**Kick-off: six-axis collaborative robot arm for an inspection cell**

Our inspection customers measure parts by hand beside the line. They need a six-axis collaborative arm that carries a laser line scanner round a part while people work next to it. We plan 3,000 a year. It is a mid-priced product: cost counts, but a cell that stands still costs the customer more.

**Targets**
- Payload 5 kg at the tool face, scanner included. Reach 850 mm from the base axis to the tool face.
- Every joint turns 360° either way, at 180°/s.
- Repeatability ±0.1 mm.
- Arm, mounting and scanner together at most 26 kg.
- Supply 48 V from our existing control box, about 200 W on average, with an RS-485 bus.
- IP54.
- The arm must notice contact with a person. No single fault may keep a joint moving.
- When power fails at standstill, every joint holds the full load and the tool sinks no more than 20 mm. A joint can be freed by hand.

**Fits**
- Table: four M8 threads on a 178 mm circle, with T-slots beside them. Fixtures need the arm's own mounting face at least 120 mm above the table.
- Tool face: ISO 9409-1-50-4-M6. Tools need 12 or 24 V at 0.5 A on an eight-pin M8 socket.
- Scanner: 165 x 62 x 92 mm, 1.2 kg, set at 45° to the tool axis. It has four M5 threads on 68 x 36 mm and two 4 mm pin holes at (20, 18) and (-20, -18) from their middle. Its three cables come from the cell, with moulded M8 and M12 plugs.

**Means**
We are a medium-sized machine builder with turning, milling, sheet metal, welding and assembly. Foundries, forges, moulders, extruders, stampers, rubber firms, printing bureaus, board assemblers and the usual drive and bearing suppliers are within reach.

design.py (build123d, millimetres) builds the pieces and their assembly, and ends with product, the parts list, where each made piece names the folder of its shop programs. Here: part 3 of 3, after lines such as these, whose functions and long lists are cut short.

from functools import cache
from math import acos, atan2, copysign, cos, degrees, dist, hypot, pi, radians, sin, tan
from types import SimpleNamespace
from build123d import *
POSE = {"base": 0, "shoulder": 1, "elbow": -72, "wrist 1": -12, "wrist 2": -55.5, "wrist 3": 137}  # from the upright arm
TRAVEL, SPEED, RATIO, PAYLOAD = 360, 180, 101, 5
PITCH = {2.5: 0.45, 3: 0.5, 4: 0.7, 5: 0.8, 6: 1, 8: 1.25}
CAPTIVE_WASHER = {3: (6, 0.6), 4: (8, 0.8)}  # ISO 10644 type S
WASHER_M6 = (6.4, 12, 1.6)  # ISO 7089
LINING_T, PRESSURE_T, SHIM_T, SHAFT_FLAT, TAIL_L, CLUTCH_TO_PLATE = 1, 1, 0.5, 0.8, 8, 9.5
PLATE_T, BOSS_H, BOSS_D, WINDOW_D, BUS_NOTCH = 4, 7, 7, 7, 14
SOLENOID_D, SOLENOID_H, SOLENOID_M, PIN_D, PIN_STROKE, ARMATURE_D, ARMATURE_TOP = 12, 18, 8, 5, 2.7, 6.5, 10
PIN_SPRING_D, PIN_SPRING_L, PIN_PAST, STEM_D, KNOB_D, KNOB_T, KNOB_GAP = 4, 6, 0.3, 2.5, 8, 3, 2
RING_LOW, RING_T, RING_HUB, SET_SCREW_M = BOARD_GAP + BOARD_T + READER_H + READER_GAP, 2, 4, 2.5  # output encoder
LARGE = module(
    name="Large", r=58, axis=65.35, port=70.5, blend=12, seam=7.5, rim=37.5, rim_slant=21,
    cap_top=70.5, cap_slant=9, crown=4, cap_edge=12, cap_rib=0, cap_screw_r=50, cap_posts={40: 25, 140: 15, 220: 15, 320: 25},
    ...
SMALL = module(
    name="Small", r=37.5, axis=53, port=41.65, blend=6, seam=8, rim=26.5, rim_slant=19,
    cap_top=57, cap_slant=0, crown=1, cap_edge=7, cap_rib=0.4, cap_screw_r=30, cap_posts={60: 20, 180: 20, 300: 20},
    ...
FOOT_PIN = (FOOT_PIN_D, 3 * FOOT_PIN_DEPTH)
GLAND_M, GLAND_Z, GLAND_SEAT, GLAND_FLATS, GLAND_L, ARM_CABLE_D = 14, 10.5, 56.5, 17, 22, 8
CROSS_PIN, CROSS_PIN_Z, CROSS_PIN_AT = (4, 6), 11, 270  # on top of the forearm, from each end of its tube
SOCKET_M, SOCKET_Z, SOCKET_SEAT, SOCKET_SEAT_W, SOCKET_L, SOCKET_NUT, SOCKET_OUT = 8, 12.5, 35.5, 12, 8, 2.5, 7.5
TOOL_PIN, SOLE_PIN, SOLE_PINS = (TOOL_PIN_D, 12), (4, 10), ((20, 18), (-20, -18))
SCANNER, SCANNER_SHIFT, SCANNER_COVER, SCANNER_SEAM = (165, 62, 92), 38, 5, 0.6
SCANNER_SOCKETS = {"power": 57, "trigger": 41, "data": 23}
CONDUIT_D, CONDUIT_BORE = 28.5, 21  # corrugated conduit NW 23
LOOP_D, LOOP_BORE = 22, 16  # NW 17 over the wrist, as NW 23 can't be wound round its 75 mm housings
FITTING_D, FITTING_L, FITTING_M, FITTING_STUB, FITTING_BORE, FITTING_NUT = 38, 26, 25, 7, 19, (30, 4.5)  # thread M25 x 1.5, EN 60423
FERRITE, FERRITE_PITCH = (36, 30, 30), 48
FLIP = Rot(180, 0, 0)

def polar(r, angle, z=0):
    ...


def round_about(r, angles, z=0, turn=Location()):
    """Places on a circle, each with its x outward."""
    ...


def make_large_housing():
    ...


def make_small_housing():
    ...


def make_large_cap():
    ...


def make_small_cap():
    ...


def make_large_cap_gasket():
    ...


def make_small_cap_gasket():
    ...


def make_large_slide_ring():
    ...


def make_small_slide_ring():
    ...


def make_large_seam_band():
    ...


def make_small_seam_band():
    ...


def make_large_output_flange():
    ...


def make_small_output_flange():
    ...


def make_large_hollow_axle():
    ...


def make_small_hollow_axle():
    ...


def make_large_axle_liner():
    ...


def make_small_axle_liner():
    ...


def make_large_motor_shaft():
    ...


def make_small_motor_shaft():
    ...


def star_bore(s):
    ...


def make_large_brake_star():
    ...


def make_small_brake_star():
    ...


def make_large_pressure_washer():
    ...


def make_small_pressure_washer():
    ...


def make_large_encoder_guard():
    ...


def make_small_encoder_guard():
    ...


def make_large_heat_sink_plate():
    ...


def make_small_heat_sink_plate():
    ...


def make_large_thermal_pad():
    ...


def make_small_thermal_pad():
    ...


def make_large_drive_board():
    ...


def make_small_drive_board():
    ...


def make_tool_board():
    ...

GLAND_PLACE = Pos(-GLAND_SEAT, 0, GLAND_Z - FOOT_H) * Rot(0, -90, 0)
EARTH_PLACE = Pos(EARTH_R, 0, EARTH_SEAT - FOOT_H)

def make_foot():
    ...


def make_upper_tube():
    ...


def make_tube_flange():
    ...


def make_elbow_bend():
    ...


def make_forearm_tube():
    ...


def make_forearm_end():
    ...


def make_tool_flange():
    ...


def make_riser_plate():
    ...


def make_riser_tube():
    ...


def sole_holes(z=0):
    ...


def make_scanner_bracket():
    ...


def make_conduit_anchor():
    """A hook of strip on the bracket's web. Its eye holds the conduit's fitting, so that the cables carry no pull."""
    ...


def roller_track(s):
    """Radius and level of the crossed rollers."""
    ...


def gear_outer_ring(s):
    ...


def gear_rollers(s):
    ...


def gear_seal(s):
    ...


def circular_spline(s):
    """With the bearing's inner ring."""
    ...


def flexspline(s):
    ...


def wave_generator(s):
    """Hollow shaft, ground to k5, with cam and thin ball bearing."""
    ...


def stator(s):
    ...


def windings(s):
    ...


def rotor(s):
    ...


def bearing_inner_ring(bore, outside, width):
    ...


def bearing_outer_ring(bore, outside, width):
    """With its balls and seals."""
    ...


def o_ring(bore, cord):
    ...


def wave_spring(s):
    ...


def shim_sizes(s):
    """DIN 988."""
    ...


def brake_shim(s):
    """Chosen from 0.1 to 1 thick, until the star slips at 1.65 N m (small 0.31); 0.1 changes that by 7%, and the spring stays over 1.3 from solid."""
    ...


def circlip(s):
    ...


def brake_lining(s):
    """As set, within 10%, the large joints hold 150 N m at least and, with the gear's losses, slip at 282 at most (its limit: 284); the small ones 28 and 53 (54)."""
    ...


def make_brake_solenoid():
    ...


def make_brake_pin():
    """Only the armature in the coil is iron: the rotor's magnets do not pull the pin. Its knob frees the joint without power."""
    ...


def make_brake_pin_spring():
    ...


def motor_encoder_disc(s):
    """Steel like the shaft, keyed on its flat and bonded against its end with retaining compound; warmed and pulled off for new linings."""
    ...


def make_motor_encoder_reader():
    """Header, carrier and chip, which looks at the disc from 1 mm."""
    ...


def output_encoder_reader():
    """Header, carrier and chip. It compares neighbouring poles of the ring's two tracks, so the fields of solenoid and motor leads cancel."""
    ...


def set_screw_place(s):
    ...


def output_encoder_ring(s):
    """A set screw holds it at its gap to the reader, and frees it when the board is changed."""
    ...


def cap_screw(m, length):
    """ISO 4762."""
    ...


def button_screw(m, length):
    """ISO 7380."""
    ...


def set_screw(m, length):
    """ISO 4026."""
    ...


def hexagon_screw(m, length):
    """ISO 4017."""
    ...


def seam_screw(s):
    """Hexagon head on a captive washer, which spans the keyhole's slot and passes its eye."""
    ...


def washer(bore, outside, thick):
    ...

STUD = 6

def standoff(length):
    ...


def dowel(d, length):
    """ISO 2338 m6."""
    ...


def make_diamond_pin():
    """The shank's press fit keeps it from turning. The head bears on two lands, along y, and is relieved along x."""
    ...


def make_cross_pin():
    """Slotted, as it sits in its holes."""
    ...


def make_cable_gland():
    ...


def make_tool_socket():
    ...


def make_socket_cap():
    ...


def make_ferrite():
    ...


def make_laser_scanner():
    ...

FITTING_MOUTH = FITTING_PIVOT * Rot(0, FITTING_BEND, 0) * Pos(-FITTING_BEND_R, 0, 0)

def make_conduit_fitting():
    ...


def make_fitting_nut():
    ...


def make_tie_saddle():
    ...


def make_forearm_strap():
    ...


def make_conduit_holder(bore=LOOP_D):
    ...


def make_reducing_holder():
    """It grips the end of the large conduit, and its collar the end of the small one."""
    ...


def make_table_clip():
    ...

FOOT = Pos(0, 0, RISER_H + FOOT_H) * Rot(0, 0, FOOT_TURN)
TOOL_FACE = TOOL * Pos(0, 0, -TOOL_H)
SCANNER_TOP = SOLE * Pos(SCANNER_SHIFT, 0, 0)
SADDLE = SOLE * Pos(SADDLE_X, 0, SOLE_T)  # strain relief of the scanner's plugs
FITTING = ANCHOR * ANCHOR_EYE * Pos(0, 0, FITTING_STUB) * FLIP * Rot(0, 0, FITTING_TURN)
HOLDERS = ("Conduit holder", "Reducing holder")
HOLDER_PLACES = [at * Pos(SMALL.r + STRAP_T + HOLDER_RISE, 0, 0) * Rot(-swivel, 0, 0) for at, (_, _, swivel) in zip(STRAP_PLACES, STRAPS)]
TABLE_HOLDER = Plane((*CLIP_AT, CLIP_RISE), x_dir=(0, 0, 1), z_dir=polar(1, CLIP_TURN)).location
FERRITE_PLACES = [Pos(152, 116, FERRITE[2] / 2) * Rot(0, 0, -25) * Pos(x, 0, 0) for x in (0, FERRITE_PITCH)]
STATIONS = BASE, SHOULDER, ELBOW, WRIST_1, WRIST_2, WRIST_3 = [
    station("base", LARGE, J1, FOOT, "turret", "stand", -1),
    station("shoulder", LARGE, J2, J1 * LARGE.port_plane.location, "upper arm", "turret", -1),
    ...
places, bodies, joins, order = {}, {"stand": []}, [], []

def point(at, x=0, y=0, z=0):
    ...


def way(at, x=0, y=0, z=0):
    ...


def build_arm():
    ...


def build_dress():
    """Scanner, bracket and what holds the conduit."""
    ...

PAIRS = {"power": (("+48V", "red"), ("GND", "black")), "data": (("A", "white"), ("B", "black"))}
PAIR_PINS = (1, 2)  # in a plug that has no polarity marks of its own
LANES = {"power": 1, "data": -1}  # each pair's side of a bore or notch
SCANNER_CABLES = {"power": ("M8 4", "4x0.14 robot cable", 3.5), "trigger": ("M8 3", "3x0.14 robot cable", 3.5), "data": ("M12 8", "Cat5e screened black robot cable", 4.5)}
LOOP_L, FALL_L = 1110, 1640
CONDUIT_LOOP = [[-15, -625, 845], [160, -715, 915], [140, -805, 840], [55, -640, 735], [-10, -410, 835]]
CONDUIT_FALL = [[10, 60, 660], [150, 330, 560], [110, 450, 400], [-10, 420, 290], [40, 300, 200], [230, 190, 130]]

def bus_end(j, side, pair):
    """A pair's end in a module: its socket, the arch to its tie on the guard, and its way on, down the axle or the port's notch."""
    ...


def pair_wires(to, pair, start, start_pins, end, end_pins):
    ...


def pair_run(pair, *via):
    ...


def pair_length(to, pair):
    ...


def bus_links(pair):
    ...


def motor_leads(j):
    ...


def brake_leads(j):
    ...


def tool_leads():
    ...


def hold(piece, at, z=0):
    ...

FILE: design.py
def arm_cable():
    """3 x 1 mm2 and a twisted pair of 0.14 in a screen, which the control box earths; 6 m long"""
    gland, earth = FOOT * GLAND_PLACE, FOOT * EARTH_PLACE
    ends = {pair: bus_end(BASE, "axle", pair) for pair in PAIRS}
    wires = [*(wire for pair, end in ends.items() for wire in pair_wires("base", pair, "jacket", PAIR_PINS, pair, end.pins)), ["PE", "jacket.5", "earth.1", "1 mm2 green-yellow PTFE flex", 0]]
    colours = ("red 1 mm2", "black 1 mm2", "white", "black", "green-yellow 1 mm2")
    return {
        "name": "arm cable", "after": "Cable gland-1",
        "ends": {"box": {"by": "open", "at": [489, -3, 5], "out": polar(1, 160)}, "jacket": {"by": "strip", "at": point(gland, z=-18), "along": way(gland, z=-1)},
                 "earth": {"on": "Button screw M4x6-1", "by": "ring M4", "at": point(earth), "out": way(earth, x=-1), "row": way(earth, z=1)},
                 **{pair: end.plug | {"fitted_in_place": True, "after": "@base module"} for pair, end in ends.items()}},
        "holds": {"gland": hold("Cable gland-1", gland, 10), **{f"ferrite {k}": hold(f"Ferrite-{k}", at * Rot(0, 90, 0)) for k, at in enumerate(FERRITE_PLACES, 1)},
                  **{pair + " tie": end.tie | {"after": "@base module"} for pair, end in ends.items()}},
        "runs": [
            ["box", 312, "ferrite 2", FERRITE_PITCH, "ferrite 1", 205, [94, 104, 80], "gland", 28, "jacket"], ["jacket", 85, point(FOOT, -8, 14, -17), "earth"],
            *(pair_run(pair, "jacket", pair_length("base", pair), point(FOOT, -12, 3 * LANES[pair], -15), *end.way[::-1], pair + " tie", end.tail, end.arch, pair) for pair, end in ends.items())],
        "cables": [{"kind": "5x0.14 screened twisted white cable", "d": ARM_CABLE_D, "from": "box", "to": "jacket",
                    "cores": [[wire[0], str(pin), str(pin), colour, wire[4]] for pin, (wire, colour) in enumerate(zip(wires, colours), 1)]}],
        "wires": [[net, f"jacket.{pin}", *rest] for pin, (net, _, *rest) in enumerate(wires, 1)]}


def scanner_cables():
    plugs = {name: {"on": "Laser scanner-1", "by": SCANNER_CABLES[name][0], "at": point(SCANNER_TOP, x, 0, 2), "out": way(SCANNER_TOP, z=1)} for name, x in SCANNER_SOCKETS.items()}
    return {
        "name": "scanner cables",
        "ends": {**plugs, "cell": {"by": "open", "at": point(TABLE_HOLDER, z=70), "out": way(TABLE_HOLDER, z=-1)}},
        "holds": {
            "tie": {"tie": "Tie saddle-1", "at": point(SADDLE, z=11), "along": way(SADDLE, x=-1)}, "fitting": hold("Conduit fitting-1", FITTING * FITTING_MOUTH, FITTING_L / 2),
            **{f"clip {k}": hold(piece + "-1", at) for k, (piece, at) in enumerate(zip(HOLDERS, HOLDER_PLACES), 1)}, "table": hold("Table clip-1", TABLE_HOLDER)},
        "runs": [
            *([name, round(0.2 * x + 98), point(SCANNER_TOP, x - 14, 0, 66), "tie"] for name, x in SCANNER_SOCKETS.items()), ["tie", 77, point(FITTING), "fitting"],
            {"via": ["fitting", LOOP_L, *CONDUIT_LOOP, "clip 1", 113, "clip 2"], "cover": f"conduit {LOOP_BORE}"},
            {"via": ["clip 2", FALL_L, *CONDUIT_FALL, "table", 70, "cell"], "cover": f"conduit {CONDUIT_BORE}"}],
        "cables": [{"kind": kind, "d": d, "from": name, "to": "cell", "amps": 0.3} for name, (_, kind, d) in SCANNER_CABLES.items()]}


def placed(piece, shape):
    return [at * shape for at in places[piece]]


if __name__ == "__main__":
    build_arm()
    build_dress()
    assembly = Compound(children=[
        *placed("Riser plate", make_riser_plate()),  # Riser plate
        *placed("Riser tube", make_riser_tube()),  # Riser tube
        *placed("Foot", make_foot()),  # Foot
        *placed("Upper tube", make_upper_tube()),  # Upper tube
        *placed("Tube flange", make_tube_flange()),  # Tube flange
        *placed("Elbow bend", make_elbow_bend()),  # Elbow bend
        *placed("Forearm tube", make_forearm_tube()),  # Forearm tube
        *placed("Forearm end", make_forearm_end()),  # Forearm end
        *placed("Tool flange", make_tool_flange()),  # Tool flange
        *placed("Tool board", make_tool_board()),  # Tool board
        *placed("Scanner bracket", make_scanner_bracket()),  # Scanner bracket
        *placed("Large housing", make_large_housing()),  # Large housing
        *placed("Large cap", make_large_cap()),  # Large cap
        *placed("Large cap gasket", make_large_cap_gasket()),  # Large cap gasket
        *placed("Large slide ring", make_large_slide_ring()),  # Large slide ring
        *placed("Large seam band", make_large_seam_band()),  # Large seam band
        *placed("Large output flange", make_large_output_flange()),  # Large output flange
        *placed("Large hollow axle", make_large_hollow_axle()),  # Large hollow axle
        *placed("Large axle liner", make_large_axle_liner()),  # Large axle liner
        *placed("Large motor shaft", make_large_motor_shaft()),  # Large motor shaft
        *placed("Large brake star", make_large_brake_star()),  # Large brake star
        *placed("Large pressure washer", make_large_pressure_washer()),  # Large pressure washer
        *placed("Large heat-sink plate", make_large_heat_sink_plate()),  # Large heat-sink plate
        *placed("Large thermal pad", make_large_thermal_pad()),  # Large thermal pad
        *placed("Large drive board", make_large_drive_board()),  # Large drive board
        *placed("Large encoder guard", make_large_encoder_guard()),  # Large encoder guard
        *placed("Large flexspline", flexspline(LARGE)),  # Large flexspline
        *placed("Large circular spline", circular_spline(LARGE)),  # Large circular spline
        *placed("Large wave generator", wave_generator(LARGE)),  # Large wave generator
        *placed("Large main bearing ring", gear_outer_ring(LARGE)),  # Large main bearing ring
        *placed("Large main bearing rollers", gear_rollers(LARGE)),  # Large main bearing rollers
        *placed("Large main bearing seal", gear_seal(LARGE)),  # Large main bearing seal
        *placed("Large stator", stator(LARGE)),  # Large stator
        *placed("Large stator windings", windings(LARGE)),  # Large stator windings
        *placed("Large rotor", rotor(LARGE)),  # Large rotor
        *placed("Large brake lining", brake_lining(LARGE)),  # Large brake lining
        *placed("Large brake wave spring", wave_spring(LARGE)),  # Large brake wave spring
        *placed("Large brake shim", brake_shim(LARGE)),  # Large brake shim
        *placed("Large circlip", circlip(LARGE)),  # Large circlip
        *placed("Large motor encoder disc", motor_encoder_disc(LARGE)),  # Large motor encoder disc
        *placed("Large output encoder ring", output_encoder_ring(LARGE)),  # Large output encoder ring
        *placed("Large output encoder reader", output_encoder_reader()),  # Large output encoder reader
        *placed("Large gear seat O-ring", o_ring(*LARGE.seat_seal)),  # Large gear seat O-ring
        *placed("Large flange O-ring", o_ring(*LARGE.flange_seal)),  # Large flange O-ring
        *placed("Large motor bearing outer ring", bearing_outer_ring(*LARGE.bearing)),  # Large motor bearing outer ring
        *placed("Large motor bearing inner ring", bearing_inner_ring(*LARGE.bearing)),  # Large motor bearing inner ring
        *placed("Large axle bearing outer ring", bearing_outer_ring(*LARGE.axle_bearing)),  # Large axle bearing outer ring
        *placed("Large axle bearing inner ring", bearing_inner_ring(*LARGE.axle_bearing)),  # Large axle bearing inner ring
        *placed("Small housing", make_small_housing()),  # Small housing
        *placed("Small cap", make_small_cap()),  # Small cap
        *placed("Small cap gasket", make_small_cap_gasket()),  # Small cap gasket
        *placed("Small slide ring", make_small_slide_ring()),  # Small slide ring
        *placed("Small seam band", make_small_seam_band()),  # Small seam band
        *placed("Small output flange", make_small_output_flange()),  # Small output flange
        *placed("Small hollow axle", make_small_hollow_axle()),  # Small hollow axle
        *placed("Small axle liner", make_small_axle_liner()),  # Small axle liner
        *placed("Small motor shaft", make_small_motor_shaft()),  # Small motor shaft
        *placed("Small brake star", make_small_brake_star()),  # Small brake star
        *placed("Small pressure washer", make_small_pressure_washer()),  # Small pressure washer
        *placed("Small heat-sink plate", make_small_heat_sink_plate()),  # Small heat-sink plate
        *placed("Small thermal pad", make_small_thermal_pad()),  # Small thermal pad
        *placed("Small drive board", make_small_drive_board()),  # Small drive board
        *placed("Small encoder guard", make_small_encoder_guard()),  # Small encoder guard
        *placed("Small flexspline", flexspline(SMALL)),  # Small flexspline
        *placed("Small circular spline", circular_spline(SMALL)),  # Small circular spline
        *placed("Small wave generator", wave_generator(SMALL)),  # Small wave generator
        *placed("Small main bearing ring", gear_outer_ring(SMALL)),  # Small main bearing ring
        *placed("Small main bearing rollers", gear_rollers(SMALL)),  # Small main bearing rollers
        *placed("Small main bearing seal", gear_seal(SMALL)),  # Small main bearing seal
        *placed("Small stator", stator(SMALL)),  # Small stator
        *placed("Small stator windings", windings(SMALL)),  # Small stator windings
        *placed("Small rotor", rotor(SMALL)),  # Small rotor
        *placed("Small brake lining", brake_lining(SMALL)),  # Small brake lining
        *placed("Small brake wave spring", wave_spring(SMALL)),  # Small brake wave spring
        *placed("Small brake shim", brake_shim(SMALL)),  # Small brake shim
        *placed("Small circlip", circlip(SMALL)),  # Small circlip
        *placed("Small motor encoder disc", motor_encoder_disc(SMALL)),  # Small motor encoder disc
        *placed("Small output encoder ring", output_encoder_ring(SMALL)),  # Small output encoder ring
        *placed("Small output encoder reader", output_encoder_reader()),  # Small output encoder reader
        *placed("Small gear seat O-ring", o_ring(*SMALL.seat_seal)),  # Small gear seat O-ring
        *placed("Small flange O-ring", o_ring(*SMALL.flange_seal)),  # Small flange O-ring
        *placed("Small motor bearing outer ring", bearing_outer_ring(*SMALL.bearing)),  # Small motor bearing outer ring
        *placed("Small motor bearing inner ring", bearing_inner_ring(*SMALL.bearing)),  # Small motor bearing inner ring
        *placed("Small axle bearing outer ring", bearing_outer_ring(*SMALL.axle_bearing)),  # Small axle bearing outer ring
        *placed("Small axle bearing inner ring", bearing_inner_ring(*SMALL.axle_bearing)),  # Small axle bearing inner ring
        *placed("Brake solenoid", make_brake_solenoid()),  # Brake solenoid
        *placed("Brake pin", make_brake_pin()),  # Brake pin
        *placed("Brake pin spring", make_brake_pin_spring()),  # Brake pin spring
        *placed("Motor encoder reader", make_motor_encoder_reader()),  # Motor encoder reader
        *placed("Cable gland", make_cable_gland()),  # Cable gland
        *placed("Tool socket", make_tool_socket()),  # Tool socket
        *placed("Socket cap", make_socket_cap()),  # Socket cap
        *placed("Ferrite", make_ferrite()),  # Ferrite
        *placed("Laser scanner", make_laser_scanner()),  # Laser scanner
        *placed("Conduit fitting", make_conduit_fitting()),  # Conduit fitting
        *placed("Fitting nut", make_fitting_nut()),  # Fitting nut
        *placed("Conduit anchor", make_conduit_anchor()),  # Conduit anchor
        *placed("Conduit holder", make_conduit_holder()),  # Conduit holder
        *placed("Reducing holder", make_reducing_holder()),  # Reducing holder
        *placed("Table clip", make_table_clip()),  # Table clip
        *placed("Forearm strap", make_forearm_strap()),  # Forearm strap
        *placed("Tie saddle", make_tie_saddle()),  # Tie saddle
        *placed("Foot pin", dowel(*FOOT_PIN)),  # Foot pin
        *placed("Cross pin", make_cross_pin()),  # Cross pin
        *placed("Tool pin", dowel(*TOOL_PIN)),  # Tool pin
        *placed("Scanner pin", dowel(*SOLE_PIN)),  # Scanner pin
        *placed("Scanner diamond pin", make_diamond_pin()),  # Scanner diamond pin
        *placed("Standoff M3x10", standoff(10)),  # Standoff M3x10
        *placed("Standoff M3x15", standoff(15)),  # Standoff M3x15
        *placed("Standoff M3x20", standoff(20)),  # Standoff M3x20
        *placed("Standoff M3x25", standoff(25)),  # Standoff M3x25
        *placed("Screw M3x12", cap_screw(3, 12)),  # Screw M3x12
        *placed("Screw M3x22", cap_screw(3, 22)),  # Screw M3x22
        *placed("Screw M4x14", cap_screw(4, 14)),  # Screw M4x14
        *placed("Screw M4x16", cap_screw(4, 16)),  # Screw M4x16
        *placed("Screw M4x35", cap_screw(4, 35)),  # Screw M4x35
        *placed("Screw M6x18", cap_screw(6, 18)),  # Screw M6x18
        *placed("Washer M6", washer(*WASHER_M6)),  # Washer M6
        *placed("Screw M8x20", cap_screw(8, 20)),  # Screw M8x20
        *placed("Screw M8x25", cap_screw(8, 25)),  # Screw M8x25
        *placed("Button screw M2.5x6", button_screw(2.5, 6)),  # Button screw M2.5x6
        *placed("Button screw M3x6", button_screw(3, 6)),  # Button screw M3x6
        *placed("Button screw M3x10", button_screw(3, 10)),  # Button screw M3x10
        *placed("Button screw M4x6", button_screw(4, 6)),  # Button screw M4x6
        *placed("Set screw M2.5x4", set_screw(SET_SCREW_M, RING_HUB)),  # Set screw M2.5x4
        *placed("Hexagon screw M3x14", seam_screw(SMALL)),  # Hexagon screw M3x14
        *placed("Hexagon screw M4x16", seam_screw(LARGE)),  # Hexagon screw M4x16
        *placed("Hexagon screw M5x12", hexagon_screw(5, 12)),  # Hexagon screw M5x12
    ])

    def made(name, material, finish, **more):
        return {name: {"folder": name.lower().replace(" ", "_").replace("-", "_"), "material": material, "finish": finish, **more}}

    def bought(name, what, material, finish, grams, **more):
        return {name: {"bought": what, "material": material, "finish": finish, "grams": grams, **more}}

    def thread(d, at, length, male=False, pitch=None):
        return {"male": male, "d": d, "pitch": pitch or PITCH[d], "from": point(at), "to": point(at, z=-length)}

    ALUMINIUM, BRIGHT, GREY = "aluminium 6061-T6", "aluminium", "#8e8c84 paint"

    def module_pieces(s, grams):
        n = s.name + " "
        gear = f"strain wave reducer, hollow hat unit {s.gear_size} with crossed roller bearing, {RATIO} to 1, {s.rated} N m on average, bore {2 * s.wave_bore:g}"
        motor = f"frameless torque motor {2 * s.stator_r:g} x {s.stack}, bore {2 * s.rotor_bore:g}, {s.motor_torque} N m, 48 V, wound for {s.torque_constant} N m an amp"
        spline_threads = [thread(s.m, p, s.spline_len) for p in round_about(s.out_screw_r, s.gear_angles, s.gear_z, FLIP)]
        pieces = {
            **made(n + "housing", "aluminium A356", GREY),
            **made(n + "cap", "PP", "#b9dcec plastic"),
            **made(n + "cap gasket", "foam", "black rubber"),
            **made(n + "slide ring", "PTFE", "light grey plastic", flexible=True),
            **made(n + "seam band", "rubber NBR", "black rubber"),
            **made(n + "output flange", ALUMINIUM, BRIGHT),
            **made(n + "hollow axle", "stainless steel 304", "stainless steel"),
            **made(n + "motor shaft", "steel C45", "blackened steel"),
            **made(n + "axle liner", "PTFE", "white plastic"),
            **made(n + "brake star", "spring steel", "blackened steel"),
            **made(n + "pressure washer", "stainless steel 304", "stainless steel"),
            **made(n + "heat-sink plate", "aluminium A380", BRIGHT),
            **made(n + "thermal pad", "silicone", "grey rubber"),
            **made(n + "drive board", "FR4", "#1c4f9c plastic"),
            **made(n + "encoder guard", "stainless steel 304", "stainless steel"),
            **bought(n + "flexspline", gear, "alloy steel", "bright steel", grams.hat),
            **bought(n + "circular spline", gear, "bearing steel", "grey steel", grams.spline, threads=spline_threads),
            **bought(n + "wave generator", gear, "alloy steel", "bright steel", grams.wave),
            **bought(n + "main bearing ring", gear, "bearing steel", "grey steel", grams.ring),
            **bought(n + "main bearing rollers", gear, "bearing steel", "bright steel", grams.rollers),
            **bought(n + "main bearing seal", gear, "rubber NBR", "black rubber", 2),
            **bought(n + "stator", motor, "laminated silicon steel", "steel", grams.stator),
            **bought(n + "stator windings", motor, "copper, potted", "copper", grams.windings),
            **bought(n + "rotor", motor, "steel ring with neodymium magnets", "nickel", grams.rotor),
            **bought(n + "brake lining", f"friction washer for slip clutches {star_bore(s):g} x {2 * s.lining_r:g} x {LINING_T}, dry, friction 0.4", "resin-bonded fibre", "brown plastic", grams.lining),
            **bought(n + "brake wave spring", "nested wave spring {} x {} x {}, two turns, three waves, free height {}, {} N at {}".format(*s.wave_spring, s.spring_h),
                     "spring steel", "blackened steel", grams.spring, flexible=True),
            **bought(n + "brake shim", "shim ring {:g} x {} x {}, steel, DIN 988".format(*shim_sizes(s)), "steel", "bright steel", grams.shim),
            **bought(n + "circlip", f"shaft circlip DIN 471 {2 * s.tail_r:g} x {s.circlip[1]}, groove {s.circlip[0]} x {s.circlip[1] + 0.1:g}", "spring steel", "blackened spring steel", grams.clip, flexible=True),
            **bought(n + "motor encoder disc", f"optical encoder code disc on a steel hub, bore {2 * s.tail_r:g} with a flat, reflective, {s.code_lines} lines", "stainless steel 430", "chrome", grams.disc),
            **bought(n + "output encoder ring", f"absolute magnetic encoder ring {2 * s.ring_r} on its hub, bore {2 * s.axle_r:g}, two multipole tracks on its face", "steel", "dark grey plastic", grams.code,
                     threads=[thread(SET_SCREW_M, set_screw_place(s), RING_HUB)]),
            **bought(n + "output encoder reader", f"absolute magnetic encoder reader for ring {2 * s.ring_r}, 17 bit, 3.3 V, SPI, gap 0.2 to 0.6, with a 2 x 3 header of 1.27 pitch", "epoxy", "black plastic", 0.2),
            **bought(f"Hexagon screw M{s.m}x{s.seam_screw}", f"hexagon screw with captive washer ISO 10644 S, M{s.m} x {s.seam_screw}, 8.8", "steel", "zinc steel", grams.screw,
                     threads=[thread(s.m, Location(), s.seam_screw - CAPTIVE_WASHER[s.m][1], True)]),
            n + "gear seat O-ring": {"bought": "ORING {}x{}".format(*s.seat_seal)},
            n + "flange O-ring": {"bought": "ORING {}x{}".format(*s.flange_seal)},
        }
        for kind, (what, outer, inner) in BEARINGS[s.name].items():
            pieces |= bought(f"{n}{kind} bearing outer ring", what, "bearing steel", "ground steel", outer)
            pieces |= bought(f"{n}{kind} bearing inner ring", what, "bearing steel", "ground steel", inner)
        return pieces

    BEARINGS = {
        "Large": {"motor": ("thin section bearing 40 x 52 x 7, radial, sealed, C3, 3.4 kN", 18.6, 13.3), "axle": ("BEARING 6803", 5, 3)},
        "Small": {"motor": ("thin section bearing 17 x 26 x 5, radial, sealed, C3, 1.5 kN", 5, 3), "axle": ("BEARING 6801", 4, 2.3)}}
    SOLENOID = "tubular pull solenoid 12 V, 1 W (16 W pulse), 12 x 18, stroke 2.7, with non-magnetic 5 mm pin, return spring 0.5 N and pull knob"
    STRAP_CLIP = "set of swivelling conduit clips, NW 17 and NW 17 to 23, on rubber straps with buckles"
    pieces = {
        **made("Riser plate", ALUMINIUM, BRIGHT), **made("Riser tube", ALUMINIUM, BRIGHT), **made("Foot", ALUMINIUM, BRIGHT),
        **made("Upper tube", ALUMINIUM, BRIGHT), **made("Elbow bend", "aluminium A356", GREY), **made("Forearm tube", ALUMINIUM, BRIGHT),
        **made("Forearm end", ALUMINIUM, BRIGHT), **made("Tool flange", ALUMINIUM, BRIGHT), **made("Tool board", "FR4", "#1c4f9c plastic"),
        **made("Tube flange", ALUMINIUM, BRIGHT), **made("Scanner bracket", ALUMINIUM, BRIGHT), **made("Conduit anchor", "steel DC01", "black paint"),
        **module_pieces(LARGE, SimpleNamespace(hat=110, spline=480, wave=350, ring=450, rollers=50, stator=202, windings=169, rotor=141, lining=0.7, screw=2.4, spring=2, shim=1.8, disc=6.8, clip=1.8, code=18)),
        **module_pieces(SMALL, SimpleNamespace(hat=48, spline=140, wave=75, ring=155, rollers=18, stator=40, windings=43, rotor=33, lining=0.4, screw=1.1, spring=0.55, shim=0.9, disc=5.3, clip=0.8, code=12)),
        **bought("Brake solenoid", SOLENOID, "steel and copper", "zinc steel", 12, threads=[thread(SOLENOID_M, Location(), PLATE_T, True, 1)]),
        **bought("Brake pin", SOLENOID, "hard-drawn stainless steel S21800, iron armature", "bright steel", 5.4),
        **bought("Brake pin spring", SOLENOID, "spring steel", "steel", 0.05, flexible=True),
        **bought("Motor encoder reader", "reflective optical encoder reader 3.3 V, three channels, 0.08 line pitch, on a carrier with a 2 x 3 header of 1.27 pitch", "epoxy", "black plastic", 0.3),
        **bought("Cable gland", "cable gland M14 x 1.5 for cables of 4 to 8 mm, IP68", "PA6", "light grey plastic", 6, threads=[thread(GLAND_M, Location(), 8, True, 1.5)]),
        **bought("Tool socket", "circular connector M8 A, 8 pins, panel, screw-in, 30 V, 1.5 A", "brass, nickel plated", "nickel", 6,
                 threads=[thread(SOCKET_M, Location(), SOCKET_L, True, 1), thread(SOCKET_M, Pos(0, 0, SOCKET_OUT), SOCKET_OUT - SOCKET_NUT, True, 1)]),
        **bought("Socket cap", "screw cap for a circular connector M8, IP67", "brass, nickel plated", "nickel", 3, threads=[thread(SOCKET_M, Pos(0, 0, SOCKET_OUT), SOCKET_OUT - SOCKET_NUT, False, 1)]),
        **bought("Ferrite", "snap-on ferrite for 8 mm cable", "ferrite in PA6", "white plastic", 70),
        **bought("Laser scanner", "laser line scanner 24 V 6 W, Ethernet, 165 x 62 x 92", "aluminium", "black paint", 1200,
                 threads=[thread(5, Pos(-SCANNER_SHIFT, 0, 0) * p, 9) for p in sole_holes()]),
        **bought("Conduit fitting", "45 degree swivel end fitting M25 x 1.5 for corrugated conduit NW 17", "PA6", "black plastic", 22,
                 threads=[thread(FITTING_M, Pos(0, 0, FITTING_STUB), FITTING_STUB, True, 1.5)]),
        **bought("Fitting nut", "lock nut M25 x 1.5 for a conduit fitting", "PA6", "black plastic", 2, threads=[thread(FITTING_M, FLIP, FITTING_NUT[1], False, 1.5)]),
        **bought("Conduit holder", STRAP_CLIP, "PA6", "black plastic", 19), **bought("Reducing holder", STRAP_CLIP, "PA6", "black plastic", 16),
        **bought("Forearm strap", STRAP_CLIP, "rubber", "black rubber", 20),
        **bought("Table clip", "conduit clip NW 23 with lid, for a T-slot", "PA6", "black plastic", 14),
        **bought("Tie saddle", "cable tie mount 30 x 14 for two M3 screws", "PA6", "black plastic", 2),
        **bought("Cross pin", "slotted spring pin ISO 13337 {} x {}, light duty, 8 kN".format(*CROSS_PIN), "stainless spring steel", "stainless steel", 0.25),
        **{name: {"bought": "ISO2338 {}x{}".format(*size)} for name, size in (("Foot pin", FOOT_PIN), ("Tool pin", TOOL_PIN), ("Scanner pin", SOLE_PIN))},
        **bought("Scanner diamond pin", "diamond locating pin {} x {}, shank p6, head g6".format(*SOLE_PIN), "hardened steel", "ground steel", 0.8),
        "Washer M6": {"bought": "ISO7089 M6", "finish": "zinc steel"},
    }

    for name in [name for name in places if name not in pieces]:
        kind, _, size = name.rpartition(" ")
        if standard := {"Screw": "ISO4762", "Button screw": "ISO7380", "Hexagon screw": "ISO4017", "Set screw": "ISO4026"}.get(kind):
            pieces[name] = {"bought": f"{standard} {size}", "finish": "blackened steel" if size in ("M8x25", "M5x12") else "zinc steel"}
        elif kind == "Standoff":
            length = int(size.partition("x")[2])
            pieces |= bought(name, f"male-female hexagon standoff M3 x {length} + {STUD}, 5.5 across flats, brass", "brass", "nickel", 0.22 * length,
                             threads=[thread(3, Location(), STUD, True), thread(3, Pos(0, 0, length), STUD)])

    def joints_of(j):
        on, moves = (j.case, j.output)[::j.sense]
        hinge = {"type": "hinge", "at": point(j.at, z=roller_track(j.size)[1]), "axis": way(j.at, z=1)}
        return [
            {"name": j.name, **hinge, "on": on, "moves": moves, "range": [-TRAVEL - POSE[j.name], TRAVEL - POSE[j.name]]},
            {"name": j.name + " rotor", **hinge, "on": j.case, "moves": j.name + " rotor"},
            {"name": j.name + " brake slip", **hinge, "at": point(j.at, z=j.size.star_z), "on": j.name + " rotor", "moves": j.name + " brake star", "holds_by": [j.linings[1], j.star]},
            {"name": j.name + " brake", "type": "slide", "on": j.case, "moves": j.name + " brake pin", "at": point(j.brake_at), "axis": way(j.at, z=-1), "range": [0, PIN_STROKE]}]

    product = {
        "name": "Six-axis collaborative robot arm with laser scanner",
        "yearly": 3000,
        "pieces": pieces,
        "bodies": bodies,
        "joins": joins,
        "joints": [joint for j in STATIONS for joint in joints_of(j)],
        "couples": [{"follows": j.name + " rotor", "drive": j.name, "ratio": j.sense * RATIO, "between": [j.wave, j.driven], "unit": True} for j in STATIONS],
        # The ratings are the gears' largest average torques (67 and 7.8 N m are those for their nominal life at a steady 2000 rpm).
        # At 65% efficiency the motors give 112 and 16 N m all day, and more than the peaks for seconds.
        "drives": [{"joint": j.name, "by": [j.stator, j.rotor], "rated": j.size.rated, "peak": j.size.peak, "speed": SPEED, "brake": True} for j in STATIONS],
        "stops": [{"joint": j.name + " brake", "at": end, "between": [j.pin, j.solenoid]} for j in STATIONS for end in (0, PIN_STROKE)],
        "springs": [{"copy": j.pin_spring, "from": [j.case, point(j.brake_at, z=ARMATURE_TOP + PIN_SPRING_L)], "to": [j.name + " brake pin", point(j.brake_at, z=ARMATURE_TOP)]} for j in STATIONS],
        "tools": [{"on": "Tool flange-1", "at": point(TOOL_FACE), "payload_kg": PAYLOAD}],  # in all: the scanner head takes 1.4 kg of it
        "order": order,
        "harnesses": [arm_cable(), *bus_links("data"), *bus_links("power"), *map(motor_leads, STATIONS), *map(brake_leads, STATIONS), tool_leads(), scanner_cables()],
        "stands": False,
        "mounted": ["Riser plate-1", "Table clip-1"],
        "part_of": "inspection cell",
        "show": [
            {"move": {"base": -25, "shoulder": -14, "elbow": -8, "wrist 1": 22, "wrist 2": 0, "wrist 3": 0}, "seconds": 1.2},
            {"move": {"base": 25}, "seconds": 1.6, "steady": True},
            {"move": {"shoulder": -24, "elbow": 8, "wrist 1": 40, "wrist 2": -25, "wrist 3": 25}, "seconds": 1},
            {"move": {"base": -15}, "seconds": 1.3, "steady": True},
            {"move": {name: 0 for name in POSE}, "seconds": 1.2},
            {"move": {name + " brake": PIN_STROKE for name in POSE}, "seconds": 0.2},
        ],
        "spec": {"grams": 23000, "volts": 48, "watts": 200, "ip": 54},
    }
